Hello,

We are a start-up supplying equipment to small workshops that make insulation, packaging and stage parts from EPS and XPS. Most of them cut blocks by hand and cannot repeat a contour. We want a CNC hot-wire foam cutting machine with two controlled axes, one along the block and one vertical, cutting through its full width. Pilot workshops are waiting for the first machines, and we expect to change details once they have used them. After that we plan on 60 machines a year.

Blocks are up to 3,000 mm long, 1,200 wide and 1,200 high, and the table must take 250 kg spread evenly. The cut must reach 3,000 mm along the block and 1,300 mm vertically. We need 66 mm/s along and 25 mm/s vertically, against a drag of 20 N along and 50 N vertically. Users also slice slabs, so at least four parallel cuts in one pass, and they will hang up to 5 kg of extra wires and fittings on the machine. Two people lift the blocks on by hand, so the table should be no higher than 750 mm.

The machine, with everything that moves, has to work in a bay of 6.5 x 3.5 m with 3.5 m headroom. Some bays are on upper floors, so it must weigh under 900 kg and go up in pieces.

Supply is single-phase 230 V, 16 A, at most 3,600 W, and jobs arrive by Ethernet. The rooms are dry but full of foam crumbs; IP20 is enough. The electrics must follow IEC 60204-1. People stand beside the machine while it cuts, so nothing they can touch may carry a dangerous voltage, nothing may drop when the power fails, and there must be an emergency stop at hand height on both long sides.

Please tell us what you propose.

Regards

# The design

## What the block and the bay demand

The wire must span more than 1,200 mm, pass a block 1,200 high and travel 3,000 mm. Cutting drag is only 20 to 50 N, so moving mass, wire pull and level wires govern the design.

| Choice | Taken | Alternative, and why it loses |
|---|---|---|
| What moves along | Gantry over a still block | Moving table: a 3,000 block sweeps 6,000, which leaves 500 of the bay for lead-in, stops and table ends. It also moves up to 250 kg |
| Tie between the columns | Two crossbeams under the table | Separate columns: the table could have middle legs, but two travel drives must stay in step |
| Travel drive | One rack in the middle | Two side racks: a second 4 m rack and a cross shaft, with both pinions in phase |
| Lift | A ball screw and motor in each column | Belts with counterweights: these add about the frames' own mass to the gantry |
| Wire heat | 24 V, bare frames | Thin wires at a higher voltage: only a fence would then keep people from a shock |

## Fitting a gantry under a 670 mm table

The rails lie low, their beams' tops at 175. Bushing, sole plate, saddle and crossbeam bring the crossbeams' tops to 435. The drive's screw heads reach 449 and pass 51 under the table beams. Those beams are 160 deep, and the 10 mm top ends at 670.

The price is a table without middle legs. Four beams of 40 x 160 (I about 6.8 x 10⁶ mm⁴) span up to 4,920. If they share 250 kg equally, each sinks about 5 x 625 x 4,920³ / (384 x 70,000 x 6.8 x 10⁶) = 2.0 mm. Beams and top weigh some 230 kg themselves, which adds nearly as much.

The gantry does not share this sag. Its two rail beams stand on four levelling feet each. Supported 25 mm round rails with self-aligning, sealed bushings suit sawn profile and foam crumbs.

## Driving 310 kg from the middle

The gantry and frames weigh an estimated 310 kg. At 0.5 m/s² they need 155 N. With cutting drag and about 60 N of rail friction, the drive needs some 240 N.

The motor's belt gives 4.1 N m. Through 3:1 and a 15 mm pinion radius that is 4.1 x 3 x 0.9 / 0.015 = 740 N. At 66 mm/s the motor turns 66 / 31.4 = 2.1 times a second. At the peak of 1,500 N the teeth load the overhung pinion with 1,600 N, about 45 mm from its bearing. That bends the 15 mm shaft with 1,600 x 45 / 331 = 217 MPa, under the 340 or so at which C45 yields.

If all 20 N of drag acted at one wire frame, 840 off centre, the bushings 450 apart would need 20 x 840 / 450 = 37 N to hold the gantry square. One rack is enough. A ball bearing under the rack takes the teeth's separating force, 740 x tan 20° = 270 N, and sets the mesh.

## Lifting level, and not dropping

The carriages and frames weigh an estimated 48 kg. With all 5 kg of fittings and the 50 N of drag on one side, that side's screw lifts 335 N. A third of the motor's 4.5 N m gives 1.5 x 2π x 0.85 / 0.005 = 1,600 N. At 25 mm/s the screw turns at 300 rpm.

A ball screw runs back, so each has a 2 N m spring-applied brake. Holding needs at most 285 x 0.005 / 2π = 0.23 N m. The brake sits on the screw, so it holds with the belt off too. Each side has its own home switch, from which the controller levels the wires.

Five cold wires at 20 N, and a sixth on the bar, tip each carriage with 61 N m. The frame's weight and the fittings add about 17. The bushing rows are 160 apart and the wires lie nearer one rail, so one upper bushing takes (120 / 2 + 61 / 0.16) x 0.7 + 17 / 0.32 = 360 N. It is rated 860 N, but less toward its open side, where this load pulls; its life is to be tested.

## Wires that stay tight and safe to touch

Each wire is 0.6 mm nickel-chromium, 1,408 long and 5.5 Ω. It takes 3.5 A at 19 V. A 0.3 mm wire has 22 Ω and half the surface; for half the heat it needs √(33 x 22) = 27 V, over the 25 V limit for bare parts. So 0.6 mm wire and a 24 V tap let the aluminium frames carry the current uncovered. First the transformer must change: its winding runs on to 70 V, over the 50 V of a safety isolating transformer, and IEC 60204-1 wants one side of such a circuit earthed. The frames stay unanodised, and laminate blocks insulate them from the carriages.

A wire grows 6 mm at 300 °C. Springs in the right-hand pins, drawn out 14 mm, let the pull fall from 20 to about 15 N. Holders slide along their bars, and a stop screw on each upright keeps its wires off the table.

## Pieces and how they are made

At 60 a year with changes expected, sawing, laser cutting and machining fit better than moulds or castings.

| Pieces | Material | Process | What it asks of the shape |
|---|---|---|---|
| Beams, legs, posts, wire bars | aluminium 6063-T6 | extruded, sawn, drilled | constant section; slots take most screws |
| Foot, cap and carriage plates; housings | aluminium 6061-T6 | milled, drilled | rounded pocket corners |
| Buffer posts, bearing cartridges | aluminium 6061-T6 | turned | round, with a few drilled holes |
| Back plate | aluminium 6061-T6 | laser-cut, tapped | flat |
| Table top; insulators | phenolic laminate | sawn; milled | flat blocks |
| Saddles; drive cheeks; door stops | mild steel S235 | mitred tube; laser-cut, bent; laser-cut | cheeks 6 thick, inner radius 8; stops flat, 6 thick |
| Covers, cabinet, chain tray and shelf | steel DC01 | laser-cut, bent; cabinet and shelf welded | 1.5 or 2 mm, open corners |
| Pinion shaft, roller pin, spacers | steel C45 | turned | stepped bar |
| Wire pins; springs | brass C360; spring steel | turned; coiled | 14 mm bar |
| Interface board | FR4 | etched, soldered | flat |

Rail beams and column posts have sections of their own. Unless a stock section matches, each needs an extrusion die, the longest lead time before the first machines.

Bought parts include motors, rails, rack, screws, bearings, brakes, energy chain and switchgear.

## Power to a moving cabinet

The cabinet rides on the left column, so motor and heating leads stay short. Only mains, data and earth cross from the table, through an energy chain of 75 mm bend radius; the fence's controls will add a fourth cable. Its upper run grows to 1,935, so a shelf carries the far part. A hose leads from the gantry's junction box to the cabinet. Two flat braces limit how far the cabinet's weight leans the column.

Two stops, welded to the cabinet's side, hold its door at 95°. Folded right back at the far end of the travel, it would reach 80 beyond the bay. A push of 100 N at the door's edge loads each stop with 100 x 705 / (2 x 75) = 470 N. That bends its root, 6 x 15, with 470 x 81 / 225 = 169 MPa, under the 235 at which S235 yields.

## Building and servicing

1. Join the end frames, rail beams and rack beam; fit rails, rack, tray and shelf.
2. Set the crossbeams and travel drive on their bushings, then close the table over them.
3. Raise the columns with carriages and screws; add wire frames and top ties.
4. Hang the cabinet, fit braces and covers, and string the wires.

The travel drive is reached from the side, between rail and table beam. Its belt comes off sideways; the lift belts come out under screwed lids.

## Check against the brief

| Target | Verdict |
|---|---|
| Block 3,000 x 1,200 x 1,200 | Met: 1,402 between strung pins, 1,368 under the top ties |
| Reach 3,000 and 1,300 | Met: 3,820 and 1,300 between switches |
| 66 and 25 mm/s | Motors suffice by calculation; to be tested. A wire's 24² / 5.5 = 105 W misses 66 in full-width XPS: to warm a 0.6 slit at 30 kg/m³ by 80 K takes 0.0006 x 1.2 x 0.066 x 30 x 1,300 x 80 = 148 W. Must it cut so fast? Then thicker wires must be worked out |
| Drag 20 and 50 N | Met: 740 and 3,200 N rated |
| Four cuts a pass; 5 kg | Met: five slab wires; 5 kg is in the lift sum |
| 250 kg on the table | Met, with about 2.0 mm of sag from the load; with their own weight the beams bear 1,180 x 4,920 / (8 x 85,000) = 8.5 MPa, and yield at 170 |
| Table under 750 | Met: 670 |
| Bay and headroom | Met: 5.91 x 2.88 m swept, 3.07 m high with frames raised, and 5.96 x 3.10 m with the cabinet door open against its stops |
| Under 900 kg, in pieces | 675 kg estimated at the outset, about 760 with the pieces added up, which leaves 140 for 2 x (5.96 + 3.10) = 18 m of fence. That is under 8 kg a metre, less than steel mesh and posts weigh, so it needs aluminium; to be weighed with it. It bolts together. One top of 5,000 x 1,300 would need a straight way up, so four sheets of 1,248 x 1,300, 23 kg each, meet on the cross members with gaps of 2, each clipped near its corners; can 5 m beams go up? |
| 230 V, 3,600 W; Ethernet | Met: supplies and heat deliver 960 + 480 + 120 = 1,560 W, 43 % of the limit, which leaves room for losses; the data cable runs from the inlet to the controller |
| IP20, IEC 60204-1 | To be tested |
| Safe touch voltage | 24 V on the frames, under 25 V; open until the transformer is changed and tested |
| Nothing drops | Brakes hold over eight times the need; to be tested |
| Stops on both sides | Met: at 1,400 high, until fenced off |
| 60 a year, early first units | Suitable processes; section dies are the risk |

Weak spots, all still open:

- Table sag goes straight into the lowest slab's thickness, and so does any step where the top's sheets meet. How even must slabs be? Deeper beams have 80 of height left.
- The emergency stops travel with the gantry, so someone at the table's other end must walk to one. Fixed stops on both long sides, and the start button, heat button and knobs, must go outside the fence named next.
- The lift is open on the inside and has no force limit, and the wires are hot and unguarded, so the safety of people beside the machine is missed. A fence must enclose the machine, its gates locked until motors are off, brakes closed and wires cool; with the cabinet door open square, the bay leaves 400 mm of width for it, so people must stand outside the bay. Is there room on both long sides?
- The hose loop stands about 450 outside the cabinet door, so the fence must clear it.
- The door stops reach 56 past the closed door, the upper one at 1,695, near eye height. A push-on rubber cap must cover each tip.
- The 40 A limit heats eleven wires to 300 °C, not all thirteen pairs of holders. Thicker wires draw more, so four of them must be checked against it.
- The motors run without encoders, so a lost step shows only at the next homing. If a lift belt breaks in motion, that side sinks until a stop is pressed; only the locked fence will keep people from under it. Encoders on the screws and pinion shaft, which stop the machine and close the brakes, must be added.
- Foam crumbs burn, so the fan blows in through a filter mat, as one that draws air out pulls crumbs in past the cables; the cabinet's temperature needs a test with it. The mat clogs, and to change it the hood's four screws must come out; the hood's leads are cut 150 longer, so that it can be lifted.
- A fitter must align rails and screws within the play of their holes; the limits for this must be set.

To do next; all five hold up the release, and the model that follows has neither fence, caps nor encoders yet:

1. Plan the fence, its locks and its controls.
2. Test the cabinet warm, with the filter in place.
3. Settle the beams' way up.
4. Choose the caps for the door stops.
5. Change the heating transformer, earth one side of its circuit, settle the wires for 66 mm/s and add the encoders.

design.py (build123d, millimetres) builds the pieces and their assembly, and ends with product, the parts list, where each made piece names the folder of its shop programs. Its other words: bodies: what moves as one, the first standing still; joins: how the copies of a body hold; joints: a tree, each at 0 in the pose drawn; lifts_off: kept on by its weight, or free to be pulled out; stops: copies that meet at the end of a range; couples: gears, screws, belts and cables; cables: drawn only; order: each copy with the way it comes from, and how far; show: about six seconds of the product at work; carries: the load of its use; yearly: how many are made in a year; spec: the ratings, loads, sizes and flows of such a product; drives: what moves each axis; tools: tool points with their payload; unit: two parts of one bought reducer or screw. Part 1 of 5:

FILE: design.py
"""Two-axis CNC hot-wire foam cutter: a fixed table, a travelling gantry, and two wire frames that lift as one."""

import math
from collections import defaultdict, namedtuple
from contextlib import contextmanager
from functools import cache

from build123d import *


X, Y, Z = Vector(1, 0, 0), Vector(0, 1, 0), Vector(0, 0, 1)
LOW = (Align.CENTER, Align.CENTER, Align.MIN)
HIGH = (Align.CENTER, Align.CENTER, Align.MAX)
SIDES = (-1, 1)

# Metric threads
PITCH = {3: 0.5, 4: 0.7, 5: 0.8, 6: 1, 8: 1.25, 10: 1.5, 12: 1.75, 16: 2}
TAP_DRILL = {3: 2.5, 4: 3.3, 5: 4.2, 6: 5, 8: 6.8, 10: 8.5, 16: 14}
CLEARANCE = {3: 3.4, 4: 4.5, 5: 5.5, 6: 6.6, 8: 9, 10: 11}
SUNK_HEAD = 2.24  # ISO 10642 head, in thread diameters
TAPPING_D, TAPPING_PILOT = 4.2, 3.3
PANEL_SCREW_D, PANEL_PILOT = 3.5, 2.8
WASHER_T = {6: 1.6, 8: 1.6, 10: 2}
LEAD_IN = 0.5  # chamfer at the mouth of a seat

# Slotted profile, 40 series, for slot 8 nuts
CELL, WIDE, CORE, CORNER = 40, 80, 6.8, 3
LIP = 4.5
SLOT = [(4, 0), (4, LIP), (10, LIP), (10, 6.5), (4.3, 12.2)]  # half width, depth
WEB_VOID = [(13, 6), (7, 12), (7, 17)]  # a quarter of the void between two cells
CAP_T = 4
CAP_PEG_D, CAP_PEG_L, CAP_BLADE = CORE + 0.04, 10, 1.5  # the pegs in the cores
GUSSET, GUSSET_W, GUSSET_T, GUSSET_HOLE = 70, 30, 6, 40

# Sheet: thickness, inner radius
SKIN, SKIN_R = 1.5, 2
LIGHT, LIGHT_R = 2, 2
HEAVY, HEAVY_R = 6, 8
EDGE_BREAK = 0.3  # on cut edges that a hand meets, of pieces too large to be tumbled

# Table
TABLE_W, TABLE_L, TABLE_H, TOP_T = 1300, 5000, 670, 10
CLIP_PITCH, CLIP_LEG, CLIP_W = 1000, 32, 30  # four hold each sheet of the top from below, clear of the corner brackets
BEAM_H = 160
BEAM_Z = TABLE_H - TOP_T - BEAM_H
BEAM_X = (TABLE_W - CELL) / 2
BAY = (TABLE_W - 4 * CELL) / 3  # two inner beams and three rows of cross members
INNER_X = (BAY + CELL) / 2
BAY_YS = [TABLE_L * k / 4 for k in (1, 2, 3)]
TOP_L, TOP_YS = TABLE_L / 4 - 2, [TABLE_L * (k + 0.5) / 4 for k in range(4)]  # the top's sheets and their middles; they meet on the cross members, with gaps of 2
LEG, LEG_Z, LEG_PLATE_T = 80, 100, 20
LEG_X = (TABLE_W - LEG) / 2
LOWER_RAIL_Z = 110
FOOT_H, FOOT_D, FOOT_STUD, FOOT_NUT = 35, 80, 120, 14.8
FOOT_PITCH = 900
FOOT_YS = [TABLE_L / 2 + (k - 1.5) * FOOT_PITCH for k in range(4)]  # under the rail beams, which they level

# Supported round rails, SBR: shaft, height of its axis, base width and thickness, hole spacing across and along, screw;
# bushing's top, width, length, height, hole pattern, screw
Guide = namedtuple("Guide", "d axis base_w base_t across pitch m top block_w block_l block_h pattern block_m")
SBR25 = Guide(25, 33, 55, 6, 35, 200, 6, 60, 60, 130, 47, (40, 100), 8)  # the long block, with two bushings
SBR20 = Guide(20, 27, 45, 5, 30, 150, 5, 50, 48, 50, 39, (35, 35), 6)

# Track of the gantry
TRACK, TRACK_Z, TRACK_LANDS = 60, 115, (18, 12)
TRACK_TOP = TRACK_Z + TRACK
TRACK_L = TABLE_L - 2 * LEG
RAIL_Y = 220
RAIL_L = TABLE_L - 2 * RAIL_Y
RAIL_SLOT = 8  # the table rails are ordered with their holes drawn out to this, since the pitch strays over so long a row; under the heads
STOP_Y, STOP, STOP_HOLES, STOP_BUFFER = 295, (30, 90, 90), 60, 75  # a block each side of the rack beam, in line with the drive
BUFFER_D, BUFFER_H, STUD = 30, 25, 10
RACK_BEAM_Z = 300
PROP_L = RACK_BEAM_Z - TRACK_Z - (TRACK + CELL) / 2
ANGLE_LEG, ANGLE_W, ANGLE_HOLE = 65, 70, 45
TRAY_W, TRAY_Z, TRAY_Y, TRAY_L, TRAY_WALLS = 100, 105, 120, 1330, (30, 55)
TRAY_YS, TRAY_SCREW_PITCH = (TRAY_Y, TRAY_Y + TRAY_L), 500  # two like lengths
TRAY_X = -LEG_X - TRACK / 2
LINK_W, LINK_L, LINK_H, LINK_HOLES, LINK_WALL = 78, 60, 30, 50, 3
TROUGH_W = LINK_W + 4
CHAIN_X = TRAY_X - TRAY_W + LIGHT + TROUGH_W / 2
CHAIN_R, CHAIN_BEND_Y, CHAIN_FIXED_Y = 75, 1250, 2300  # each run is longer than half the travel that shortens it
BENT_LINKS, FLAT_LINKS = 5, 4
INLET, INLET_HOLES = (70, 100, 65), 70
# A shelf carries and guides the chain's upper run, from beyond the bend's reach to the end of the travel
SHELF_Y, SHELF_L, SHELF_W, SHELF_H, SHELF_CORNER = 2200, 1800, 94, 10, 4
SHELF_GAP = 10  # the saddles and the chain arm pass so far over its lips
RAMP_W, RAMP_LAND, RAMP_L, RAMP_ANGLE, RAMP_R = 84, 30, 35, 25, 5
SHELF_BRACKETS, SHELF_BRACKET_PITCH, SHELF_BRACKET_W = 3, 600, 80
SHELF_BRACKET_XS, SHELF_BRACKET_ZS = (16, 90), (-8, 20)  # web and tip, from the beam; foot and crank, from the screw

# Gantry
GANTRY_Y = 2955  # its middle, from the near end
GANTRY_D = 530
CROSSBEAM, CROSSBEAM_Y = 80, 225
SADDLE_H, SADDLE_L, SADDLE_T, SADDLE_MITRE, SADDLE_HOLES = 100, 470, 5, 35, 430
SADDLE_EDGE_R = 0.2
SOLE_T, SOLE_HOLES = 20, 40
CROSSBEAM_Z = TRACK_TOP + SBR25.top + SOLE_T + SADDLE_H
CROSSBEAM_TOP = CROSSBEAM_Z + CROSSBEAM
DUCT_Z = CROSSBEAM_Z + CROSSBEAM / 2
DUCT_HOLES, DUCT_HOLE_D, DUCT_MOUTH_D = (-80, 120), 14, 28  # where cables leave a crossbeam, and where they enter it
TRAVEL = (STOP_Y + BUFFER_H + GANTRY_D / 2 - GANTRY_Y, TABLE_L - STOP_Y - BUFFER_H - GANTRY_D / 2 - GANTRY_Y)
POST_X, POST_Z, POST_TOP = 985, 300, 2068  # POST_X: the inner face
POST_L = POST_TOP - POST_Z
POST_SIDE = CROSSBEAM_Y - CELL
TIE, TIE_T, TIE_SCREWS = 30, 3, (20, 45)
TIE_Y = (GANTRY_D - TIE) / 2
COVER_STANDOFF, COVER_H, COVER_GAP, COVER_SCREW = 80, 882, 2, 150
COVER_X = POST_X + CELL + COVER_STANDOFF + SKIN
COVER_NOTCH = (190, 62)  # open to the edge, so that the cover comes off past the cables
BRACE, BRACE_SPAN, BRACE_ZS = (680, 30, 10), 650, (985, 1080)  # under the left covers; the heights of their near ends
HOLDER_LOOP, HOLDER_LOOP_Y, CABLE_HOLDER_ZS = (72, 24), 150, (700, 1180, 1780)  # on the far posts
JUNCTION, JUNCTION_AT, JUNCTION_LID = (200, 174, 70), (-875, 342), 8
JUNCTION_GLANDS, JUNCTION_HOSE, JUNCTION_EARTH, JUNCTION_PORT_Z = (-65, -30, 5), 5, 65, 35
GLAND_H, GLAND_BEND = 22, 34  # a cable leaves its gland straight, and then bends at this radius
CHAIN_ARM_L = 160

# Toothed belts, HTD 5M
BELT_PITCH, BELT_W, BELT_BACK, BELT_LAND = 5, 15, 1.17, 0.57
BELT_TOOTH = [(0.58, 1.94), (1.07, 1.61), (1.44, 0.97), (1.8, 0)]
PULLEY_HUB, PULLEY_FLANGE, PULLEY_FACE = 8, 1.5, 17
PULLEY_L = PULLEY_HUB + PULLEY_FACE + 2 * PULLEY_FLANGE
BELT_MIDDLE = PULLEY_HUB + PULLEY_FLANGE + PULLEY_FACE / 2
H6 = 0.01  # a shaft is so much under its size
KEYWAYS = {10: (3, 1.8, 1.4), 12: (4, 2.5, 1.8), 14: (5, 3, 2.3), 15: (5, 3, 2.3)}  # DIN 6885: key, depth in shaft, depth in hub

# NEMA 34 flange
MOTOR, MOTOR_HOLES, MOTOR_FLANGE, MOTOR_PILOT, MOTOR_SHAFT, MOTOR_SHAFT_L = 86, 69.6, 9, 73, 14, 37
TRAVEL_MOTOR_L, LIFT_MOTOR_L = 118, 80
TENSION = 2  # the motor slides so far each way to tighten its belt
NUT_BAR = (84, 12, 6)

# Screw-on plugs, with a pitch of 1: thread, diameter, length; and the sockets that they go on
PLUGS = {"Signal plug": (12, 15, 45), "Motor plug": (17, 22, 50)}
PLUG_GRIP, SOCKET_L, SOCKET_Z = 8, 12, 10

# Travel drive
MODULE, PINION_TEETH, RACK_TEETH, RACK, RACK_HOLES = 1.5, 20, 848, 20, 20
RACK_PITCH = math.pi * MODULE
RACK_L = RACK_TEETH * RACK_PITCH
RACK_HOLE_Z = 9
RACK_Z = RACK_BEAM_Z + CELL / 2 - RACK_HOLE_Z
PINION_R = MODULE * PINION_TEETH / 2
PINION_X, PINION_Y, PINION_Z = 22, -90, RACK_Z + RACK - MODULE + PINION_R
PINION_W, PINION_L, PINION_HUB, BACKLASH = 17, 30, 25, 0.1
RACK_Y = GANTRY_Y + PINION_Y - 520 * RACK_PITCH
CHEEK_XS, CHEEK_L, CHEEK_DROP, CHEEK_FLANGE, CHEEK_HOLE = (54, 290), 350, 150, 68, 46
UNIT_BOLTS, UNIT_FLANGE, UNIT_L = 90, 12, 33.3  # UCFL202
TRAVEL_PULLEYS, TRAVEL_BELT, TRAVEL_PULLEY_X = (60, 20), 110, 303  # outside the motor cheek, so that the belt comes off sideways
SHAFT_D, SHAFT_BAR, SHAFT_SEAT_L = 15, 16, 75
SHAFT_L = TRAVEL_PULLEY_X + PULLEY_L - PINION_X
# A roller under the rack holds it up to the pinion all along the track; its place in the cheek's slot sets the mesh
ROLLER, ROLLER_OUT, ROLLER_ADJUST = (10, 30, 9), 16, 2  # 6200
ROLLER_Z = RACK_Z - ROLLER[1] / 2

# Lift
LIFT = (-334, 970)  # from buffer to buffer; 1300 lie between the limit switches, and the lowest wire stays above the table
GUIDE_Y, GUIDE_Z, GUIDE_L = 208, 446, 1620
# Plate and bushings sit low, so that they stop 25 under the top ties; only the posts rise between these, 28 from each
BUSHING_ZS = (855, 1015)
CARRIAGE_Z, CARRIAGE_H, CARRIAGE_W, PLATE_T = 825, 218, 464, 12
CARRIAGE_X = POST_X - SBR20.top - PLATE_T  # the plate's front
CARRIAGE_EAR, CARRIAGE_WINDOW = 170, (90, 60)  # the window's middle and width
CARRIAGE_POST_Y, CARRIAGE_POST_Z, CARRIAGE_POST_TOP = 167, 885, 1215
CARRIAGE_POST_L = CARRIAGE_POST_TOP - CAP_T - CARRIAGE_POST_Z
CARRIAGE_SCREW_ZS = (905, 965)
SCREW_X, SCREW_D, SCREW_LEAD = 895, 20, 5
# Screw bearings, motor, belt and brake
BEARING = (15, 32, 9)  # 6002 and 7002
BEARING_LAND = 20.4
NUT_D, NUT_L, NUT_FLANGE, NUT_PCD = 36, 51, 10, 47
NUT_HOUSING_Z, NUT_HOUSING, NUT_HOUSING_SCREWS = 940, (52, 84, 40), (66, 20)
HEAD_H, HEAD_W, HEAD_FLOOR, HEAD_XS, HEAD_POCKET = 50, 104, 10, (-28, 205), (-24, 201, 84, 11)
HEAD_Z = POST_TOP - HEAD_H
HEAD_SCREWS, BELT_LID_SCREWS = ([(x, s * 47) for x in xs for s in SIDES] for xs in ((100, 140, 185), (-5, 70)))
HEAD_BUFFER = (34, 36)
NOTCH_Z = HEAD_Z - BUFFER_H - LIFT[1]
CARTRIDGE_D, CARTRIDGE_H, CARTRIDGE_PCD, SPIGOT_D, SPIGOT_H, CARTRIDGE_BORE = 52, 24, 44, 36, 3, 27
CARTRIDGE_GAP = 0.3  # flange and spigot stand so far off the belt housing, so that the screws clamp the bearings' outer rings alone
SHOULDER_Z = HEAD_Z + SPIGOT_H - 2 * BEARING[2]
SPACER_H, LOCK_NUT_H = 8, 5
LIFT_PULLEY, LIFT_BELT, LIFT_PULLEY_Z = 24, 84, HEAD_Z + 18
LIFT_CENTRES = (LIFT_BELT - LIFT_PULLEY) * BELT_PITCH / 2
CAP_PLATE_T, FOOT_PLATE_XS = 15, (-45, 90)  # the cap plate bears the 4.8 kN of a stalled lift motor
FOOT_PLATE_SCREWS = [(x, s * (CROSSBEAM_Y - CELL / 2)) for x in (-20, 65) for s in SIDES]
BRAKE_D, BRAKE_L, BRAKE_PCD = 76, 37, 66
BUFFER_POST_L = CARRIAGE_Z + LIFT[0] - BUFFER_H - CROSSBEAM_TOP
TRAVEL_OVERRUN, LIFT_OVERRUN = 5, 2  # from a limit switch to its buffer
SWITCH_ZS = (CARRIAGE_Z + LIFT[0] + LIFT_OVERRUN, NOTCH_Z + LIFT[1] - LIFT_OVERRUN)
SWITCH_L, SWITCH_GAP, SWITCH_OUT, SWITCH_SCREW, SWITCH_ADJUST = 65, 2, 45, 20, 5
FLAG, FLAG_HOLE = (30, 70, 10), 20  # so thick that the switches pass the rack beam's screws at three times their reach
FLAG_Y = STOP_Y + BUFFER_H - SWITCH_OUT + TRAVEL_OVERRUN - FLAG[1] / 2
TRAVEL_SWITCH_Z = RACK_BEAM_Z + CELL + FLAG[2] + SWITCH_GAP

# Wire frames
BAR_X, BAR_Y, BAR_Z, BAR_L, UPRIGHT_L = 840, 2900, 895, 2020, 1125  # BAR_X, BAR_Y: the middle of the bar
INSULATOR_T = CARRIAGE_X - CELL - BAR_X - CELL / 2
INSULATOR_Z, INSULATOR_H, INSULATOR_SCREW_Z = 900, 155, 120
BAR_HOLDER_YS = [2085 + 245 * k for k in range(8)]
UPRIGHT_HOLDER_ZS = [1070 + 230 * k for k in range(5)]
HOLDER_W, HOLDER_T, HOLDER_L, HOLDER_END, HOLDER_SCREW = 20, 12, 155, 13, 50
STRUNG_HOLDER = 3  # the one on the horizontal bars that carries a wire
PIN_D, PIN_L, PIN_SEAT, EYE_L, EYE_D, EYE_HOLE = 14, 100, 13, 20, 8, 3
SLIP = 0.1  # a pin is so much under its drilled hole
# Spring and plunger in the right-hand pins, which pull 20 N on a cold wire and 15 N on a hot one
BARREL_L = PIN_L - EYE_L
BARREL_BORE, BARREL_WALL, PLUNGER_L, PULL_SCREW_L, TAKE_UP = 8, (40, 44), 35, 60, 14
SPRING_D, SPRING_WIRE, SPRING_COILS, SPRING_FREE, SPRING_AT_REST = 7, 0.8, 22, 60, 48
LOOP_CLIP_Z, LOOP_Z, CARRIAGE_CLIP = 1260, 620, (109, 842)  # the heating cable hangs between two clips
WIRE_D, WIRE_LOOP, WIRE_HOLE = 0.6, 12, 2  # so thick that 24 V heats it
PIN_X = BAR_X - CELL / 2 - HOLDER_T
WIRE_L = 2 * (PIN_X - PIN_L + EYE_HOLE) - TAKE_UP

# Cabinet: x to the right of someone who faces the door, y up, z out from its back
CABINET_W, CABINET_H, CABINET_D, CABINET_LIP = 700, 780, 225, 20
CABINET_AT = (-POST_X - CELL, 3580, 1312)
DOOR_T, DOOR_AJAR, DOOR_WIDE, HINGE_YS, HINGE_OUT, LATCH_X = 20, 9, 95, (-280, 280), 4.5, 305
DOOR_STOP, DOOR_STOP_YS = (39, 78), (-383, 383)  # out from the cabinet's side, no farther than the emergency stop, and along the open door; beside roof and floor, which stiffen the side
LATCH_HOLE = (22.5, 20.1)  # diameter, across the flats
PEG, PEG_X, PEG_GAP = (25, 35, 40), -150, 2  # foot, reach, height; it passes under the roof's lip
HOOD_XS, HOOD_ZS, HOOD_H, HOOD_FOOT = (-220, 290), (5, 175), 72, 22
BOX_XS, BOX_ZS, BOX_H = (-60, 290), (25, 105), 225
BUTTON_HOLE, BUTTON_XS, BUTTON_Y, METER_XS, METER_Y = 22.3, (60, 140, 215), 175, (60, 195), 100
BUTTON_DEPTH, BUTTON_NOTCH = 42, (3.2, 24.1)  # IEC 60947-5-1: the notch's width, and the size over hole and notch
METER_D, METER_STUDS = 48, [(-26, -15), (26, -15)]
KNOBS, POT_LUG = [(-185, 140), (-195, 85)], 7.8
CABINET_STOP_AT, COVER_STOP_Z = (90, 130), 1400  # an emergency stop at hand height on each side of the machine
# Inside of the cabinet and its arms
ARM_L, CABINET_SCREWS = 700, [(x, y) for x in (-290, 290) for y in (-315, 315)]
BACK_PLATE, BACK_SPACER = (640, 700, 6), 15
BACK_Z = SKIN + BACK_SPACER + BACK_PLATE[2]
PORT_Y, PORT_Z, PORT = 210, 41, (170, 30)
FAN_AT, FAN_HOLES, FILTER_FLANGE = (-110, 100), 105, 2
LEAD_HOLE, LEAD_HOLE_D = (115, 62), 30
HOSE_AT, HOSE_D, HOSE_THREAD = (-280, 125), 32, 40
HOSE_CLIP_ZS, HOSE_CLIP_AXIS, HOSE_CLIP_MOUTH = (450, 590), 30, 26  # two clips behind the left column keep the hose off the floor
MAIN_SWITCH_AT = (-40, 130)
DRIVERS_AT, DRIVER, DRIVER_HOLES = [(x, 215) for x in (110, 175, 240)], (52, 151, 97), 140
BOARD_AT, BOARD, BOARD_LIFT = (-60, 215), (180, 120, 1.6), 10
BOARD_HOLES = [(s * 85, t * 55) for s in SIDES for t in SIDES] + [(0, 38), (0, -38), (66, 0), (-82, -27)]
CONTROLLER_AT, CONTROLLER, CONTROLLER_HOLES = (-225, 215), (80, 110, 28), 100
DIN_X, DIN_YS, DIN_L, DIN_HOLES = -120, (40, -190), 320, 300
REGULATOR_AT, REGULATOR_HOLES = (190, 40), 110
TRANSFORMER_AT, TRANSFORMER_D, TRANSFORMER_H, TRANSFORMER_HOLES = (165, -185), 230, 110, 200
EARTH_AT, DOOR_EARTH_AT, FLOOR_EARTH_AT, HOOD_EARTH_AT, BOX_EARTH_AT = (-290, -50), (-250, -150), (-150, 170), (220, 130), (0, 65)


# ---------------------------------------------------------------- Features that many pieces share

Bore = namedtuple("Bore", "at along d depth tap tap_depth sink pitch", defaults=(0, 0, 0, 0))


def grid(dx, dy, centre=(0, 0)):
    """The corners of a rectangular hole pattern."""
    return [(centre[0] + i * dx / 2, centre[1] + j * dy / 2) for i in SIDES for j in SIDES]


def row(count, pitch, centre=0):
    return [centre + (k - (count - 1) / 2) * pitch for k in range(count)]


def polar(pcd, count, start=0):
    return [(pcd / 2 * math.cos(math.radians(start + 360 * k / count)), pcd / 2 * math.sin(math.radians(start + 360 * k / count))) for k in range(count)]


def drilled(d, at, along, depth):
    return Bore(Vector(at), along, d, depth)


def clear(m, at, along, depth, sunk=False):
    return Bore(Vector(at), along, CLEARANCE[m], depth, sink=SUNK_HEAD * m * sunk)


def tapped(m, at, along, depth, through=False):
    return Bore(Vector(at), along, TAP_DRILL[m], depth if through else depth + 3 * PITCH[m], m, depth, pitch=PITCH[m])


def drill(bores):
    """Cuts the holes out of the part that is being built."""
    tools = []
    for b in bores:
        mouth = Plane(b.at, z_dir=b.along)
        if b.depth > b.tap_depth:
            tools.append(Solid.make_cylinder(b.d / 2, b.depth, mouth))
        if b.tap:
            tools.append(Solid.make_cylinder(b.tap / 2, b.tap_depth, mouth))
        if b.sink:
            tools.append(Solid.make_cone(b.sink / 2, b.d / 2, (b.sink - b.d) / 2, mouth))
    if tools:
        add(tools, mode=Mode.SUBTRACT)


def block(xs, ys, zs, mode=Mode.ADD):
    """A box between limits, in the part that is being built."""
    with Locations((sum(xs) / 2, sum(ys) / 2, sum(zs) / 2)):
        Box(abs(xs[1] - xs[0]), abs(ys[1] - ys[0]), abs(zs[1] - zs[0]), mode=mode)


def rod(d, z0, z1, at=(0, 0), mode=Mode.ADD):
    """An upright cylinder, in the part that is being built."""
    with Locations((*at, min(z0, z1))):
        Cylinder(d / 2, abs(z1 - z0), align=LOW, mode=mode)


def hexagon(af, z0, z1, mode=Mode.ADD):
    with BuildSketch(Plane.XY.offset(z0)) as outline:
        RegularPolygon(af / 2, 6, major_radius=False)
    extrude(outline.sketch, amount=z1 - z0, mode=mode)


def turn(profile):
    """Revolves (radius, z) points about z."""
    with BuildSketch(Plane.XZ) as half:
        Polygon(*profile, align=None)
    revolve(half.sketch, axis=Axis.Z)


def fold(points, t, r, plane, span):
    """Sheet folded square along its mid-line points on the plane, between two offsets from that plane."""
    line = [Vector(p) for p in points]
    ways = [(b - a).normalized() for a, b in zip(line, line[1:])]
    normals = [Z.cross(w) for w in ways]
    shifts = [normals[0], *(a + b for a, b in zip(normals, normals[1:])), normals[-1]]
    left, right = ([p + s * (side * t / 2) for p, s in zip(line, shifts)] for side in (1, -1))
    with BuildSketch(plane.offset(span[0])) as section:
        Polygon(*[(p.X, p.Y) for p in right + left[::-1]], align=None)
        for k in range(1, len(line) - 1):
            inner, outer = (left[k], right[k]) if ways[k - 1].cross(ways[k]).Z > 0 else (right[k], left[k])
            for corner, radius in ((inner, r), (outer, r + t)):
                fillet(section.vertices().sort_by_distance(corner)[0], radius)
    extrude(section.sketch, amount=span[1] - span[0], dir=plane.z_dir)


def pan(w, h, depth, foot=0):
    """A pan of skin sheet with its face on z = 0 and four walls below; the end walls may turn out into feet."""
    mid, corner = SKIN / 2, SKIN + SKIN_R
    end = [(w / 2 - mid, -mid), (w / 2 - mid, mid - depth), (w / 2 + foot, mid - depth)] if foot else [(w / 2 - mid, -mid), (w / 2 - mid, -depth)]
    side = [(h / 2 - mid, -mid), (h / 2 - mid, -depth)]
    for wall, plane, half in ((end, Plane.XZ, h / 2 - corner - SKIN), (side, Plane.YZ, w / 2 - corner - SKIN)):
        fold([(-u, v) for u, v in wall[::-1]] + wall, SKIN, SKIN_R, plane, (-half, half))


def pierce(plane, depth, rounds=(), slots=(), keyed=()):
    """Cuts round holes (x, y, d), slots (x, y, length, width, angle) and button holes (x, y), notched at +y, from the plane inward."""
    with BuildSketch(plane) as openings:
        for x, y, d in rounds:
            with Locations((x, y)):
                Circle(d / 2)
        for x, y, length, width, angle in slots:
            with Locations((x, y)):
                SlotOverall(length, width, rotation=angle)
        for x, y in keyed:
            with Locations((x, y)):
                Circle(BUTTON_HOLE / 2)
                Rectangle(BUTTON_NOTCH[0], BUTTON_NOTCH[1] - BUTTON_HOLE / 2, align=(Align.CENTER, Align.MIN))
    extrude(openings.sketch, amount=-depth, mode=Mode.SUBTRACT)


def break_edges(sheet, t, size, open_holes=False):
    """Chamfers both sides of each cut of the sheet that is being built; round holes only if they stay open. Size 0 leaves it as the laser cuts it."""
    if size:
        narrow = {face: face.area < 0.51 * t * sum(edge.length for edge in face.edges()) for face in sheet.faces()}
        cuts = {edge for face, is_cut in narrow.items() if is_cut for edge in face.edges()}
        chamfer([edge for face, is_cut in narrow.items() if not is_cut for edge in face.edges() if edge in cuts and (open_holes or not edge.is_closed)], size)


def top_of(z):
    return Plane.XY.offset(z)


def facing_x(x):
    """The plane at x, seen from +x: its coordinates are y and z."""
    return Plane.YZ.offset(x)


def facing_y(y):
    """The plane at y, seen from -y: its coordinates are x and z."""
    return Plane.XZ.offset(-y)


# ---------------------------------------------------------------- Extruded profiles, along z from 0

def whole(quarter):
    """A quarter of an outline, mirrored about both axes."""
    half = quarter + [(-x, y) for x, y in quarter[::-1]]
    return half + [(-x, -y) for x, y in half]


def section(w, h, slots, voids, cores):
    """slots: (x, y, angle) at the mouth, 0 for one that opens toward +y."""
    with BuildSketch() as outline:
        RectangleRounded(w, h, CORNER)
        with Locations(*[Location((x, y), angle) for x, y, angle in slots]):
            Polygon(*[(u, -v) for u, v in SLOT], *[(-u, -v) for u, v in SLOT[::-1]], align=None, mode=Mode.SUBTRACT)
        for void in voids:
            Polygon(*void, align=None, mode=Mode.SUBTRACT)
        for core in cores:
            with Locations(core):
                Circle(CORE / 2, mode=Mode.SUBTRACT)
    return outline.sketch


@cache
def slotted(w, h):
    """The standard section: a slot to each 40 of its sides, and a core to each 40 x 40 cell."""
    xs, ys = row(w // CELL, CELL), row(h // CELL, CELL)
    slots = [(x, s * h / 2, 90 - 90 * s) for x in xs for s in SIDES] + [(s * w / 2, y, -90 * s) for y in ys for s in SIDES]
    if len(ys) == 1:
        voids = [[(x + u, v) for u, v in whole(WEB_VOID)] for x in row(len(xs) - 1, CELL)]
    else:
        arm = [(u, v + CELL / 2) for u, v in WEB_VOID]
        voids = [whole([(v, u) for u, v in arm[::-1]] + [(WEB_VOID[0][0],) * 2] + arm)]
    return section(w, h, slots, voids, [(x, y) for x in xs for y in ys])


@cache
def track_section():
    """Thick lands above and below take the rail's screws and the feet."""
    low, high = TRACK_LANDS[0] - TRACK / 2, TRACK / 2 - TRACK_LANDS[1]
    void = [(12, low), (12, high), (-12, high), (-12, low)]
    pockets = [[(s * u, v) for u, v in ((15, -27), (27, -27), (27, -14), (15, -14))] for s in SIDES]
    return section(TRACK, TRACK, [(s * TRACK / 2, 0, -90 * s) for s in SIDES], [void, *pockets], [])


@cache
def post_section():
    """Plain where the rail lies (-y) and toward the column's middle (-x)."""
    slots = [(x, CELL / 2, 0) for x in row(2, CELL)] + [(CELL, 0, -90)]
    void = [(13, -6), (13, 6), (7, 12), (7, 17), (-7, 17), (-7, 12), (-13, 6), (-13, -6)]
    return section(2 * CELL, CELL, slots, [void], [(x, 0) for x in row(2, CELL)])


def profile(outline, length, bores=(), broken=()):
    """broken: the ends whose edges a hand meets: 0, or the length."""
    with BuildPart() as bar:
        extrude(outline, amount=length, dir=Z)
        for end in broken:
            chamfer(bar.edges().filter_by_position(Axis.Z, end - 0.1, end + 0.1), EDGE_BREAK)
        drill(bores)
    return bar.part


def end_taps(cores, *ends):
    """M8 in the cores at the ends named: 0, or the length."""
    return [tapped(8, (x, y, end), -Z if end else Z, 25) for x, y in cores for end in ends]


def make_long_beam():
    return profile(slotted(BEAM_H, CELL), TABLE_L - 2 * CAP_T)


def make_inner_beam():
    return profile(slotted(BEAM_H, CELL), TABLE_L - 2 * CELL)


def make_end_rail():
    return profile(slotted(BEAM_H, CELL), TABLE_W - 2 * CELL)


def make_cross_member():
    return profile(slotted(WIDE, CELL), BAY)


LEG_BORES = end_taps(grid(CELL, CELL), 0)


def make_leg():
    length = BEAM_Z - LEG_Z
    return profile(slotted(LEG, LEG), length, LEG_BORES, broken=[0, length])


def make_lower_end_rail():
    length = TABLE_W - 2 * LEG
    return profile(slotted(WIDE, CELL), length, broken=[0, length])


def make_middle_post():
    length = BEAM_Z - LOWER_RAIL_Z - WIDE
    return profile(slotted(WIDE, CELL), length, broken=[0, length])


def rail_holes(guide, length):
    """(across, along) from the middle of a rail's base."""
    return [(s * guide.across / 2, v) for v in row(round(length / guide.pitch), guide.pitch) for s in SIDES]


RAIL_BEAM_BORES = [
    *[tapped(SBR25.m, (u, TRACK / 2, TRACK_L / 2 + v), -Y, 12) for u, v in rail_holes(SBR25, RAIL_L)],
    *[tapped(8, (u, TRACK / 2, v), -Y, 12) for u, v in grid(CELL, TRACK_L - 2 * GUSSET_HOLE, (0, TRACK_L / 2))],
    *[tapped(16, (0, -TRACK / 2, y - LEG), Y, TRACK_LANDS[0] + 2, through=True) for y in FOOT_YS],
]
RAIL_BEAM_TIE_BORES = [clear(8, (TRACK / 2, 0, y - LEG), -X, TRACK, sunk=True) for y in BAY_YS]


def make_rail_beam():
    return profile(track_section(), TRACK_L, RAIL_BEAM_BORES + RAIL_BEAM_TIE_BORES)


LOWER_TIE_L = 2 * LEG_X - TRACK
LOWER_TIE_BORES = [*end_taps([(0, 0)], 0, LOWER_TIE_L), clear(8, (-CELL / 2, 0, LOWER_TIE_L / 2), X, CELL, sunk=True)]


def make_lower_tie():
    return profile(slotted(CELL, CELL), LOWER_TIE_L, LOWER_TIE_BORES)


RACK_PROP_BORES = end_taps([(0, 0)], 0, PROP_L)


def make_rack_prop():
    return profile(slotted(CELL, CELL), PROP_L, RACK_PROP_BORES)


RACK_BEAM_BORES = [clear(8, (CELL / 2, 0, y - CELL), -X, CELL, sunk=True) for y in BAY_YS]


def make_rack_beam():
    return profile(slotted(CELL, CELL), TABLE_L - 2 * CELL, RACK_BEAM_BORES)


CROSSBEAM_BORES = [*end_taps(grid(CELL, CELL), 0, 2 * POST_X), *[drilled(DUCT_HOLE_D, (0, CROSSBEAM / 2, POST_X + x), -Y, CROSSBEAM) for x in DUCT_HOLES]]


def make_crossbeam():
    return profile(slotted(CROSSBEAM, CROSSBEAM), 2 * POST_X, CROSSBEAM_BORES, broken=[0, 2 * POST_X])


def post_bores(head_up):
    """One section serves both posts of a column: the switch post stands on its start, the plain post on its end."""
    def along(z):
        return z - POST_Z if head_up else POST_TOP - z
    bores = [
        *[tapped(SBR20.m, (GUIDE_Y - CROSSBEAM_Y + u, -CELL / 2, along(GUIDE_Z + GUIDE_L / 2 + v)), Y, 10.5) for u, v in rail_holes(SBR20, GUIDE_L)],
        *[clear(8, (u, CELL / 2, along(z)), -Y, CELL) for u, z in grid(CELL, CELL, (0, DUCT_Z))],
        drilled(DUCT_MOUTH_D, (0, CELL / 2, along(DUCT_Z)), -Y, CELL),
        *end_taps([(x, 0) for x in row(2, CELL)], along(POST_TOP)),
    ]
    return bores + [tapped(6, (-CELL, SWITCH_SCREW - CELL / 2, along(z)), X, 11.5) for z in (SWITCH_ZS if head_up else [LOOP_CLIP_Z])]


def make_switch_post():
    return profile(post_section(), POST_L, post_bores(True), broken=[0])


def make_plain_post():
    return profile(post_section(), POST_L, post_bores(False), broken=[POST_L])


TOP_TIE_HOLES = [POST_X + s * (POST_X - u) for s in SIDES for u in TIE_SCREWS]
# The screws' heads pass through the lower wall and clamp the upper one alone
TOP_TIE_BORES = [b for z in TOP_TIE_HOLES for b in (clear(6, (TIE / 2, 0, z), -X, TIE_T), drilled(11, (-TIE / 2, 0, z), X, TIE_T))]


def make_top_tie():
    with BuildPart() as tube:
        with BuildSketch():
            RectangleRounded(TIE, TIE, TIE_T)
            Rectangle(TIE - 2 * TIE_T, TIE - 2 * TIE_T, mode=Mode.SUBTRACT)
        extrude(amount=2 * POST_X)
        drill(TOP_TIE_BORES)
    return tube.part


def make_carriage_post():
    return profile(slotted(WIDE, CELL), CARRIAGE_POST_L)


WIRE_BAR_BORES = [clear(8, (-CELL, 0, z), X, 2 * CELL) for z in row(2, CELL, BAR_L / 2 - CAP_T)]


def make_wire_bar():
    """Like the upright bar, it is sawn from mill-finish profile: anodising would not pass the heating current."""
    return profile(slotted(WIDE, CELL), BAR_L - 2 * CAP_T, WIRE_BAR_BORES)


UPRIGHT_BAR_BORES = end_taps([(x, 0) for x in row(2, CELL)], 0)


def make_upright_bar():
    return profile(slotted(WIDE, CELL), UPRIGHT_L, UPRIGHT_BAR_BORES)


def make_cabinet_arm():
    return profile(slotted(WIDE, CELL), ARM_L, broken=[ARM_L])


# ---------------------------------------------------------------- Table

CLIP_YS = [y + v for y in TOP_YS for v in row(2, CLIP_PITCH)]
TABLE_TOP_BORES = [drilled(PANEL_PILOT, (x, y, 0), Z, TOP_T - 2) for x, y in grid(2 * (BEAM_X - CELL), CLIP_PITCH)]


def make_table_top():
    """One of four like sheets."""
    with BuildPart() as top:
        Box(TABLE_W, TOP_L, TOP_T, align=LOW)
        drill(TABLE_TOP_BORES)
    return top.part


LEG_PLATE_BORES = [tapped(16, (0, 0, 0), Z, LEG_PLATE_T, through=True), *[clear(8, (x, y, 0), Z, LEG_PLATE_T, sunk=True) for x, y in grid(CELL, CELL)]]


def make_leg_plate():
    with BuildPart() as plate:
        with BuildSketch():
            RectangleRounded(LEG, LEG, CORNER)
        extrude(amount=LEG_PLATE_T)
        drill(LEG_PLATE_BORES)
    return plate.part


def angle(foot, height, width, t, r):
    """An L with its heel on the y axis: the foot along +x, the upright along +z."""
    fold([(foot, t / 2), (t / 2, t / 2), (t / 2, height)], t, r, Plane.XZ, (-width / 2, width / 2))


def make_top_clip():
    with BuildPart() as clip:
        angle(CLIP_LEG, CLIP_LEG, CLIP_W, LIGHT, LIGHT_R)
        pierce(top_of(LIGHT), LIGHT, [(CELL / 2, 0, CLEARANCE[6])])
        pierce(facing_x(LIGHT), LIGHT, [(0, CELL / 2, CLEARANCE[4])])
    return clip.part


def make_rack_beam_bracket():
    with BuildPart() as bracket:
        angle(ANGLE_LEG, ANGLE_LEG, ANGLE_W, HEAVY, HEAVY_R)
        pierce(top_of(HEAVY), HEAVY, [(ANGLE_HOLE, 0, CLEARANCE[8])])
        pierce(facing_x(HEAVY), HEAVY, [(y, ANGLE_HOLE, CLEARANCE[8]) for y in row(2, CELL)])
    return bracket.part


STOP_SCREWS = row(2, STOP_HOLES, -STOP[1] / 2)
STOP_BORES = [tapped(8, (0, 0, STOP_BUFFER), -Y, STUD + 3), *[clear(8, (STOP[0] / 2, y, CELL / 2), -X, STOP[0]) for y in STOP_SCREWS]]


def make_end_stop():
    with BuildPart() as stop:
        block((-STOP[0] / 2, STOP[0] / 2), (-STOP[1], 0), (0, STOP[2]))
        drill(STOP_BORES)
    return stop.part


FLAG_BORES = [clear(6, (0, -FLAG_HOLE, FLAG[2]), -Z, FLAG[2])]


def make_switch_flag():
    with BuildPart() as flag:
        Box(*FLAG, align=LOW)
        drill(FLAG_BORES)
    return flag.part


TRAY_SCREWS = row(3, TRAY_SCREW_PITCH, TRAY_L / 2)
FIXED_LINK_Y = CHAIN_FIXED_Y + LINK_L / 2
INLET_Y = TRAY_YS[1] + TRAY_L - INLET[1] / 2
TRAY_EARTH = Vector(CHAIN_X - 22, INLET_Y - 150, TRAY_Z + LIGHT)
TRAY_FLOOR_HOLES = [(x, FIXED_LINK_Y) for x in row(2, LINK_HOLES, CHAIN_X)] + [(CHAIN_X, y) for y in row(2, INLET_HOLES, INLET_Y)]


def make_chain_tray(edge=EDGE_BREAK):
    """Its origin is the near end of the edge that lies against the rail beam; its coat is masked round the screw holes, which earth it."""
    mid = LIGHT / 2
    outside, inside, ledge = mid - TRAY_W, mid - TRAY_W + TROUGH_W + LIGHT, TRAY_WALLS[0] - mid  # the ledge keeps the chain off the screws' heads
    with BuildPart() as tray:
        fold([(outside, TRAY_WALLS[0]), (outside, mid), (inside, mid), (inside, ledge), (-mid, ledge), (-mid, TRAY_WALLS[1])], LIGHT, LIGHT_R, Plane.XZ, (-TRAY_L, 0))
        pierce(facing_x(0), LIGHT, [(y, TRACK_Z + TRACK / 2 - TRAY_Z, CLEARANCE[6]) for y in TRAY_SCREWS])
        pierce(top_of(LIGHT), LIGHT, [(x - TRAY_X, y - TRAY_YS[1], CLEARANCE[5]) for x, y in TRAY_FLOOR_HOLES])
        drill([clear(6, TRAY_EARTH - (TRAY_X, TRAY_YS[1], TRAY_Z), -Z, LIGHT)])
        break_edges(tray, LIGHT, edge, open_holes=True)  # the near tray's floor holes stay empty
    return tray.part


# ---------------------------------------------------------------- Travel drive

RACK_BORES = [clear(6, (RACK / 2, y, RACK_HOLE_Z), -X, RACK) for y in row(RACK_HOLES, 200, RACK_L / 2)]
FLANK = math.tan(math.radians(20))


def make_rack():
    """Along y, teeth up. Two stock lengths, whose ends halve a gap, butt in the middle; they are drawn as one"""
    line, gap = RACK - MODULE, RACK_PITCH / 4 + BACKLASH / 2
    tip, root = gap + MODULE * FLANK, gap - 1.25 * MODULE * FLANK
    tooth = [(root, line - 1.25 * MODULE), (tip, RACK), (RACK_PITCH - tip, RACK), (RACK_PITCH - root, line - 1.25 * MODULE)]
    teeth = [(k * RACK_PITCH + u, v) for k in range(RACK_TEETH) for u, v in tooth]
    with BuildPart() as rack:
        with BuildSketch(Plane.YZ):
            Polygon((RACK_L, tooth[0][1]), *teeth[::-1], (0, tooth[0][1]), (0, 0), (RACK_L, 0), align=None)
        extrude(amount=RACK / 2, both=True)
        drill(RACK_BORES)
    return rack.part


def pinion_outline():
    """Involute teeth, the first one on +x."""
    base, tip, root = PINION_R * math.cos(math.atan(FLANK)), PINION_R + MODULE, PINION_R - 1.25 * MODULE

    def half_angle(r):
        roll = math.acos(min(base / r, 1))
        return (RACK_PITCH / 2 - BACKLASH) / (2 * PINION_R) + FLANK - math.atan(FLANK) - math.tan(roll) + roll

    def point(r, a):
        return r * math.cos(a), r * math.sin(a)

    radii = [base + (tip - base) * k / 4 for k in range(5)]
    with BuildSketch() as wheel:
        with BuildLine():
            for k in range(PINION_TEETH):
                a, step = 2 * math.pi * k / PINION_TEETH, 2 * math.pi / PINION_TEETH
                for s in SIDES:
                    Line(point(root, a + s * half_angle(base)), point(base, a + s * half_angle(base)))
                    Spline(*[point(r, a + s * half_angle(r)) for r in radii])
                ThreePointArc(*[point(tip, a + s * half_angle(tip)) for s in (-1, 0, 1)])
                ThreePointArc(point(root, a + half_angle(base)), point(root, a + step / 2), point(root, a + step - half_angle(base)))
        make_face()
    return wheel.sketch


def keyway(d, z, length):
    """A closed keyway on +x of a shaft along z."""
    key, depth, _ = KEYWAYS[d]
    pierce(facing_x(d / 2), depth, slots=[(0, z, length, key, 90)])


PINION_SCREW_Z = (PINION_W + PINION_L) / 2


def make_pinion():
    """Its set screw lies on +y."""
    teeth = pinion_outline()
    with BuildPart() as pinion:
        extrude(teeth, amount=PINION_W, dir=Z)
        rod(PINION_HUB, PINION_W, PINION_L)
        hub_bore(SHAFT_D, 0, PINION_L)
        drill([drilled(5, (0, 0, PINION_SCREW_Z), Y, PINION_HUB)])
    return pinion.part


SHAFT_KEY_ZS, SHAFT_KEY_L = (PULLEY_L / 2, SHAFT_L - PULLEY_L / 2), 20
SHAFT_SEAT = SHAFT_D - H6
SHAFT_END = [(SHAFT_SEAT / 2 - 1, 0), (SHAFT_SEAT / 2, 1), (SHAFT_SEAT / 2, SHAFT_SEAT_L), (SHAFT_BAR / 2, SHAFT_SEAT_L + 1)]


def make_pinion_shaft():
    """Both ends are alike: each takes a bearing unit, and the pinion or the pulley."""
    with BuildPart() as shaft:
        turn([(0, 0), *SHAFT_END, *[(r, SHAFT_L - z) for r, z in SHAFT_END[::-1]], (0, SHAFT_L)])
        for z in SHAFT_KEY_ZS:
            keyway(SHAFT_D, z, SHAFT_KEY_L)
    return shaft.part


def stud(m, length, relief):
    """A chamfered stud that hangs from z = 0, with a relief of that diameter under the shoulder."""
    return [(m / 2 - 0.8, -length), (m / 2, 0.8 - length), (m / 2, -2), (relief / 2, -2), (relief / 2, 0)]


ROLLER_PIN_D, ROLLER_STUD, ROLLER_LAND = 18, 22, 16.4
CLIP_GROOVE, CLIP_Z = (8, 1.05), ROLLER_OUT + ROLLER[2]  # DIN 6799
ROLLER_PIN_L, ROLLER_SEAT = CLIP_Z + 3.5, ROLLER[0] - H6
ROLLER_PIN_STUD = [*stud(10, ROLLER_STUD, 7.8), (ROLLER_PIN_D / 2 - 0.5, 0), (ROLLER_PIN_D / 2, 0.5)]
ROLLER_PIN_NOSE = [(ROLLER_SEAT / 2 - LEAD_IN, ROLLER_PIN_L), (ROLLER_SEAT / 2, ROLLER_PIN_L - LEAD_IN), (ROLLER_SEAT / 2, ROLLER_OUT), (7, ROLLER_OUT), (ROLLER_PIN_D / 2, ROLLER_OUT - 2)]
ROLLER_PIN_TOMMY = [drilled(5, (0, ROLLER_PIN_D / 2, 7), -Y, ROLLER_PIN_D)]


def make_roller_pin():
    """A tommy bar holds it while its nut is tightened."""
    with BuildPart() as pin:
        turn([(0, -ROLLER_STUD), *ROLLER_PIN_STUD, *ROLLER_PIN_NOSE[::-1], (0, ROLLER_PIN_L)])
        with BuildSketch(top_of(CLIP_Z)):
            Circle(ROLLER[0])
            Circle(CLIP_GROOVE[0] / 2, mode=Mode.SUBTRACT)
        extrude(amount=CLIP_GROOVE[1], mode=Mode.SUBTRACT)
        drill(ROLLER_PIN_TOMMY)
    return pin.part


def belt_centres(teeth, pulleys):
    """The distance between two pulleys at which a belt of so many teeth is taut."""
    r1, r2 = (n * BELT_PITCH / (2 * math.pi) for n in pulleys)
    centres = teeth * BELT_PITCH / 2
    for _ in range(20):
        lean = math.asin((r1 - r2) / centres)
        centres = (teeth * BELT_PITCH - r1 * (math.pi + 2 * lean) - r2 * (math.pi - 2 * lean)) / (2 * math.cos(lean))
    return centres


TRAVEL_MOTOR_Y = PINION_Y + belt_centres(TRAVEL_BELT, TRAVEL_PULLEYS)
CHEEK_AXIS = PINION_Z - CROSSBEAM_TOP


def cheek_screws(side):
    return [(HEAVY / 2 + side * (CHEEK_HOLE - HEAVY / 2), s * y) for s in SIDES for y in row(2, CELL, CROSSBEAM_Y)]


def cheek(side):
    """A web that hangs between the crossbeams from a flange that lies on both; side: the way the flange points."""
    mid = HEAVY / 2
    edge = mid + side * (CHEEK_FLANGE - mid)
    fold([(mid, -CHEEK_DROP), (mid, mid), (edge, mid)], HEAVY, HEAVY_R, Plane.XZ, (-CHEEK_L / 2, CHEEK_L / 2))
    block((edge - side * 44, edge), (-GANTRY_D / 2, GANTRY_D / 2), (0, HEAVY))
    pierce(top_of(HEAVY), HEAVY, [(x, y, CLEARANCE[8]) for x, y in cheek_screws(side)])
    pierce(facing_x(HEAVY), HEAVY, [(PINION_Y, CHEEK_AXIS, 2 * SHAFT_D), *[(y, CHEEK_AXIS, CLEARANCE[10]) for y in row(2, UNIT_BOLTS, PINION_Y)]])


def motor_slots(x, y):
    """NEMA 34 pilot and screw holes, drawn out along the belt."""
    return [(x, y, MOTOR_PILOT + 0.4 + 2 * TENSION, MOTOR_PILOT + 0.4, 0)] + [(u, v, CLEARANCE[6] + 2 * TENSION, CLEARANCE[6], 0) for u, v in grid(MOTOR_HOLES, MOTOR_HOLES, (x, y))]


NUT_BAR_BORES = [tapped(6, (x, 0, NUT_BAR[2]), -Z, NUT_BAR[2], through=True) for x in row(2, MOTOR_HOLES)]


def make_nut_bar():
    """Takes two of a motor's screws behind their slots, so that one key tightens the belt."""
    with BuildPart() as bar:
        Box(*NUT_BAR, align=LOW)
        drill(NUT_BAR_BORES)
    return bar.part


def make_pinion_cheek(edge=EDGE_BREAK):
    with BuildPart() as plate:
        cheek(-1)
        top = ROLLER_Z - CROSSBEAM_TOP + ROLLER_ADJUST + CLEARANCE[10] / 2
        pierce(facing_x(HEAVY), HEAVY, slots=[(PINION_Y, -CHEEK_DROP, 2 * (top + CHEEK_DROP), CLEARANCE[10], 90)])
        break_edges(plate, HEAVY, edge)
    return plate.part


def make_motor_cheek(edge=EDGE_BREAK):
    with BuildPart() as plate:
        cheek(1)
        pierce(facing_x(HEAVY), HEAVY, slots=motor_slots(TRAVEL_MOTOR_Y, CHEEK_AXIS))
        break_edges(plate, HEAVY, edge)
    return plate.part

SOLE_PLATE_BORES = [
    *[clear(8, (x, y, SOLE_T), -Z, SOLE_T) for x, y in grid(*SBR25.pattern)],
    *[tapped(8, (x, y, SOLE_T), -Z, SOLE_T, through=True) for x, y in grid(SOLE_HOLES, SOLE_HOLES)],
]


def make_sole_plate():
    """Joins a long bushing block to its saddle."""
    with BuildPart() as plate:
        Box(SBR25.block_w, SBR25.block_l, SOLE_T, align=LOW)
        drill(SOLE_PLATE_BORES)
    return plate.part


SADDLE_BORES = [
    *[drilled(16, (x, y, SADDLE_H), -Z, SADDLE_T) for x, y in grid(SOLE_HOLES, SOLE_HOLES)],
    *[clear(8, (x, y, 0), Z, SADDLE_T) for x, y in grid(SOLE_HOLES, SOLE_HOLES)],
    *[clear(8, (x, y, SADDLE_H), -Z, SADDLE_T) for x, y in grid(SADDLE_HOLES, CELL)],
]


def make_saddle():
    """Mitred tube that stiffens a crossbeam over its bushing; the large holes let the driver through."""
    foot = SADDLE_L / 2 - SADDLE_H * math.tan(math.radians(SADDLE_MITRE))
    with BuildPart() as saddle:
        with BuildSketch(Plane.YZ), Locations((0, SADDLE_H / 2)):
            RectangleRounded(CROSSBEAM, SADDLE_H, 2 * SADDLE_T)
            RectangleRounded(CROSSBEAM - 2 * SADDLE_T, SADDLE_H - 2 * SADDLE_T, SADDLE_T, mode=Mode.SUBTRACT)
        extrude(amount=SADDLE_L / 2, both=True)
        with BuildSketch(Plane.XZ):
            Polygon((-foot, 0), (foot, 0), (SADDLE_L / 2, SADDLE_H), (-SADDLE_L / 2, SADDLE_H), align=None)
        extrude(amount=CROSSBEAM, both=True, mode=Mode.INTERSECT)
        mitres = saddle.faces().filter_by(lambda face: abs(face.normal_at().X) > 0.5)
        fillet(mitres.edges(), SADDLE_EDGE_R)
        drill(SADDLE_BORES)
    return saddle.part


CHAIN_LOW = TRAY_Z + LIGHT + LINK_H / 2
CHAIN_ARM_Z = CHAIN_LOW + 2 * CHAIN_R - LINK_H / 2 - LIGHT
CHAIN_ARM_SCREW = DUCT_Z - CELL / 2 - CHAIN_ARM_Z


def make_chain_arm():
    with BuildPart() as arm:
        angle(CHAIN_ARM_L, CHAIN_ARM_SCREW + 15, LINK_W, LIGHT, LIGHT_R)
        pierce(top_of(LIGHT), LIGHT, [(CHAIN_ARM_L - LINK_L / 2, y, CLEARANCE[5]) for y in row(2, LINK_HOLES)])
        pierce(facing_x(LIGHT), LIGHT, [(y, CHAIN_ARM_SCREW, CLEARANCE[6]) for y in row(2, LINK_HOLES)])
    return arm.part


SHELF_Z = CHAIN_ARM_Z - SHELF_GAP - SHELF_H
SHELF_SCREW_Z = TRACK_Z + TRACK / 2
SHELF_BRACKET_YS = [TRAY_YS[1] + TRAY_SCREWS[-1] + k * SHELF_BRACKET_PITCH for k in range(SHELF_BRACKETS)]


def make_chain_shelf(edge=EDGE_BREAK):
    """A shallow channel along y; before its lips begin, the floor turns down into a ramp, so that no link catches."""
    mid = LIGHT / 2
    lip = SHELF_W / 2 - mid
    with BuildPart() as shelf:
        fold([(-lip, SHELF_H), (-lip, mid), (lip, mid), (lip, SHELF_H)], LIGHT, LIGHT_R, Plane.XZ, (-SHELF_L, 0))
        with BuildSketch(Plane.YZ):
            with BuildLine():
                land = Line((0, mid), (-RAMP_LAND, mid))
                knee = JernArc(land @ 1, land % 1, RAMP_R + mid, RAMP_ANGLE)
                PolarLine(knee @ 1, RAMP_L, direction=knee % 1)
            trace(line_width=LIGHT)
        extrude(amount=RAMP_W / 2, both=True)
        chamfer(shelf.edges().filter_by(Axis.X).group_by(Axis.Z)[-1], SHELF_CORNER)
        break_edges(shelf, LIGHT, edge)
    return shelf.part


def make_shelf_bracket():
    """Its origin is its screw's hole, on the beam's side; it is cranked outward to let the bushings pass."""
    mid = LIGHT / 2
    (web, tip), (foot, crank), top = SHELF_BRACKET_XS, SHELF_BRACKET_ZS, SHELF_Z - SHELF_SCREW_Z - mid
    line = [(-mid, foot), (-mid, crank + mid), (-web - mid, crank + mid), (-web - mid, top), (-tip, top)]
    with BuildPart() as bracket:
        fold(line, LIGHT, LIGHT_R, Plane.XZ, (-SHELF_BRACKET_W / 2, SHELF_BRACKET_W / 2))
        pierce(facing_x(0), LIGHT, [(0, 0, CLEARANCE[6])])
    return bracket.part


def make_switch_bracket():
    with BuildPart() as bracket:
        angle(SWITCH_SCREW + 12, SWITCH_OUT + 15, CELL, LIGHT, LIGHT_R)
        pierce(top_of(LIGHT), LIGHT, [(SWITCH_SCREW, 0, CLEARANCE[6])])
        pierce(facing_x(LIGHT), LIGHT, slots=[(0, SWITCH_OUT, 12.5 + 2 * SWITCH_ADJUST, 12.5, 0)])
    return bracket.part


# ---------------------------------------------------------------- Columns; plates and housings have their origin on the screw's axis

POST_U = POST_X - SCREW_X
FOOT_PLATE_BORES = [*[clear(8, (x, y, PLATE_T), -Z, PLATE_T) for x, y in FOOT_PLATE_SCREWS], *[tapped(4, (x, y, PLATE_T), -Z, PLATE_T, through=True) for x, y in polar(BRAKE_PCD, 3)]]
FOOT_SEAT_DEPTH = BEARING[2] + 1  # the floating bearing may move 1 as the screw warms


def make_foot_plate(edge=EDGE_BREAK):
    with BuildPart() as plate:
        with BuildSketch(), Locations((sum(FOOT_PLATE_XS) / 2, 0)):
            RectangleRounded(FOOT_PLATE_XS[1] - FOOT_PLATE_XS[0], 2 * CROSSBEAM_Y, 6)
        extrude(amount=PLATE_T)
        break_edges(plate, PLATE_T, edge)
        rod(CARTRIDGE_BORE, 0, PLATE_T, mode=Mode.SUBTRACT)
        rod(BEARING[1], PLATE_T - FOOT_SEAT_DEPTH, PLATE_T, mode=Mode.SUBTRACT)
        chamfer(plate.faces().sort_by(Axis.Z)[-1].inner_wires()[0].edges(), LEAD_IN)
        drill(FOOT_PLATE_BORES)
    return plate.part


CAP_POST_SCREWS = [(POST_U + CELL / 2, s * y) for s in SIDES for y in row(2, CELL, CROSSBEAM_Y)]
CAP_PLATE_BORES = [
    *[clear(8, (x, y, CAP_PLATE_T), -Z, CAP_PLATE_T, sunk=True) for x, y in CAP_POST_SCREWS],
    *[clear(6, (x, y, CAP_PLATE_T), -Z, CAP_PLATE_T) for x, y in HEAD_SCREWS],  # wide for M5: the screw is lined up with its nut here
    *[tapped(6, (POST_U - u, s * TIE_Y, CAP_PLATE_T), -Z, CAP_PLATE_T, through=True) for s in SIDES for u in TIE_SCREWS],
]


def make_cap_plate(edge=EDGE_BREAK):
    """Ties both posts, and carries the belt housing and, on its ears, the top ties."""
    ear, out = POST_U - TIE_SCREWS[1] - 15, COVER_X - SCREW_X
    half = [(out, GANTRY_D / 2), (ear, GANTRY_D / 2), (ear, GANTRY_D / 2 - TIE), (POST_U, GANTRY_D / 2 - TIE)]
    with BuildPart() as plate:
        with BuildSketch() as outline:
            Polygon(*half, *[(x, -y) for x, y in half[::-1]], align=None)
            fillet(outline.vertices(), CORNER)
            with Locations(*[(POST_U + 87, s * 150) for s in SIDES]):
                RectangleRounded(34, 140, 8, mode=Mode.SUBTRACT)
        extrude(amount=CAP_PLATE_T)
        break_edges(plate, CAP_PLATE_T, edge)
        drill(CAP_PLATE_BORES)
    return plate.part


def make_belt_lid():
    """With it off, the belt slips up off the screw's pulley; the motor's pulley leaves downward with the motor."""
    x0, x1 = HEAD_XS[0], POST_U - 1
    with BuildPart() as lid:
        with BuildSketch():
            with Locations(((x0 + x1) / 2, 0)):
                RectangleRounded(x1 - x0, HEAD_W, CORNER)
            with Locations(*BELT_LID_SCREWS):
                Circle(CLEARANCE[5] / 2, mode=Mode.SUBTRACT)
        extrude(amount=LIGHT)
    return lid.part


BELT_HOUSING_TOP_BORES = [tapped(5, (x, y, HEAD_H), -Z, 12) for x, y in HEAD_SCREWS + BELT_LID_SCREWS]
BELT_HOUSING_FLOOR_BORES = [*[tapped(4, (x, y, 0), Z, HEAD_FLOOR, through=True) for x, y in polar(CARTRIDGE_PCD, 4, 45)], tapped(8, (*HEAD_BUFFER, 0), Z, HEAD_FLOOR, through=True)]
# The hexagon key reaches the pulleys' set screws through these
BELT_HOUSING_SIDE_BORES = [drilled(8, (x, HEAD_W / 2, LIFT_PULLEY_Z - HEAD_Z + PULLEY_HUB / 2), -Y, (HEAD_W - HEAD_POCKET[2]) / 2) for x in (0, LIFT_CENTRES)]
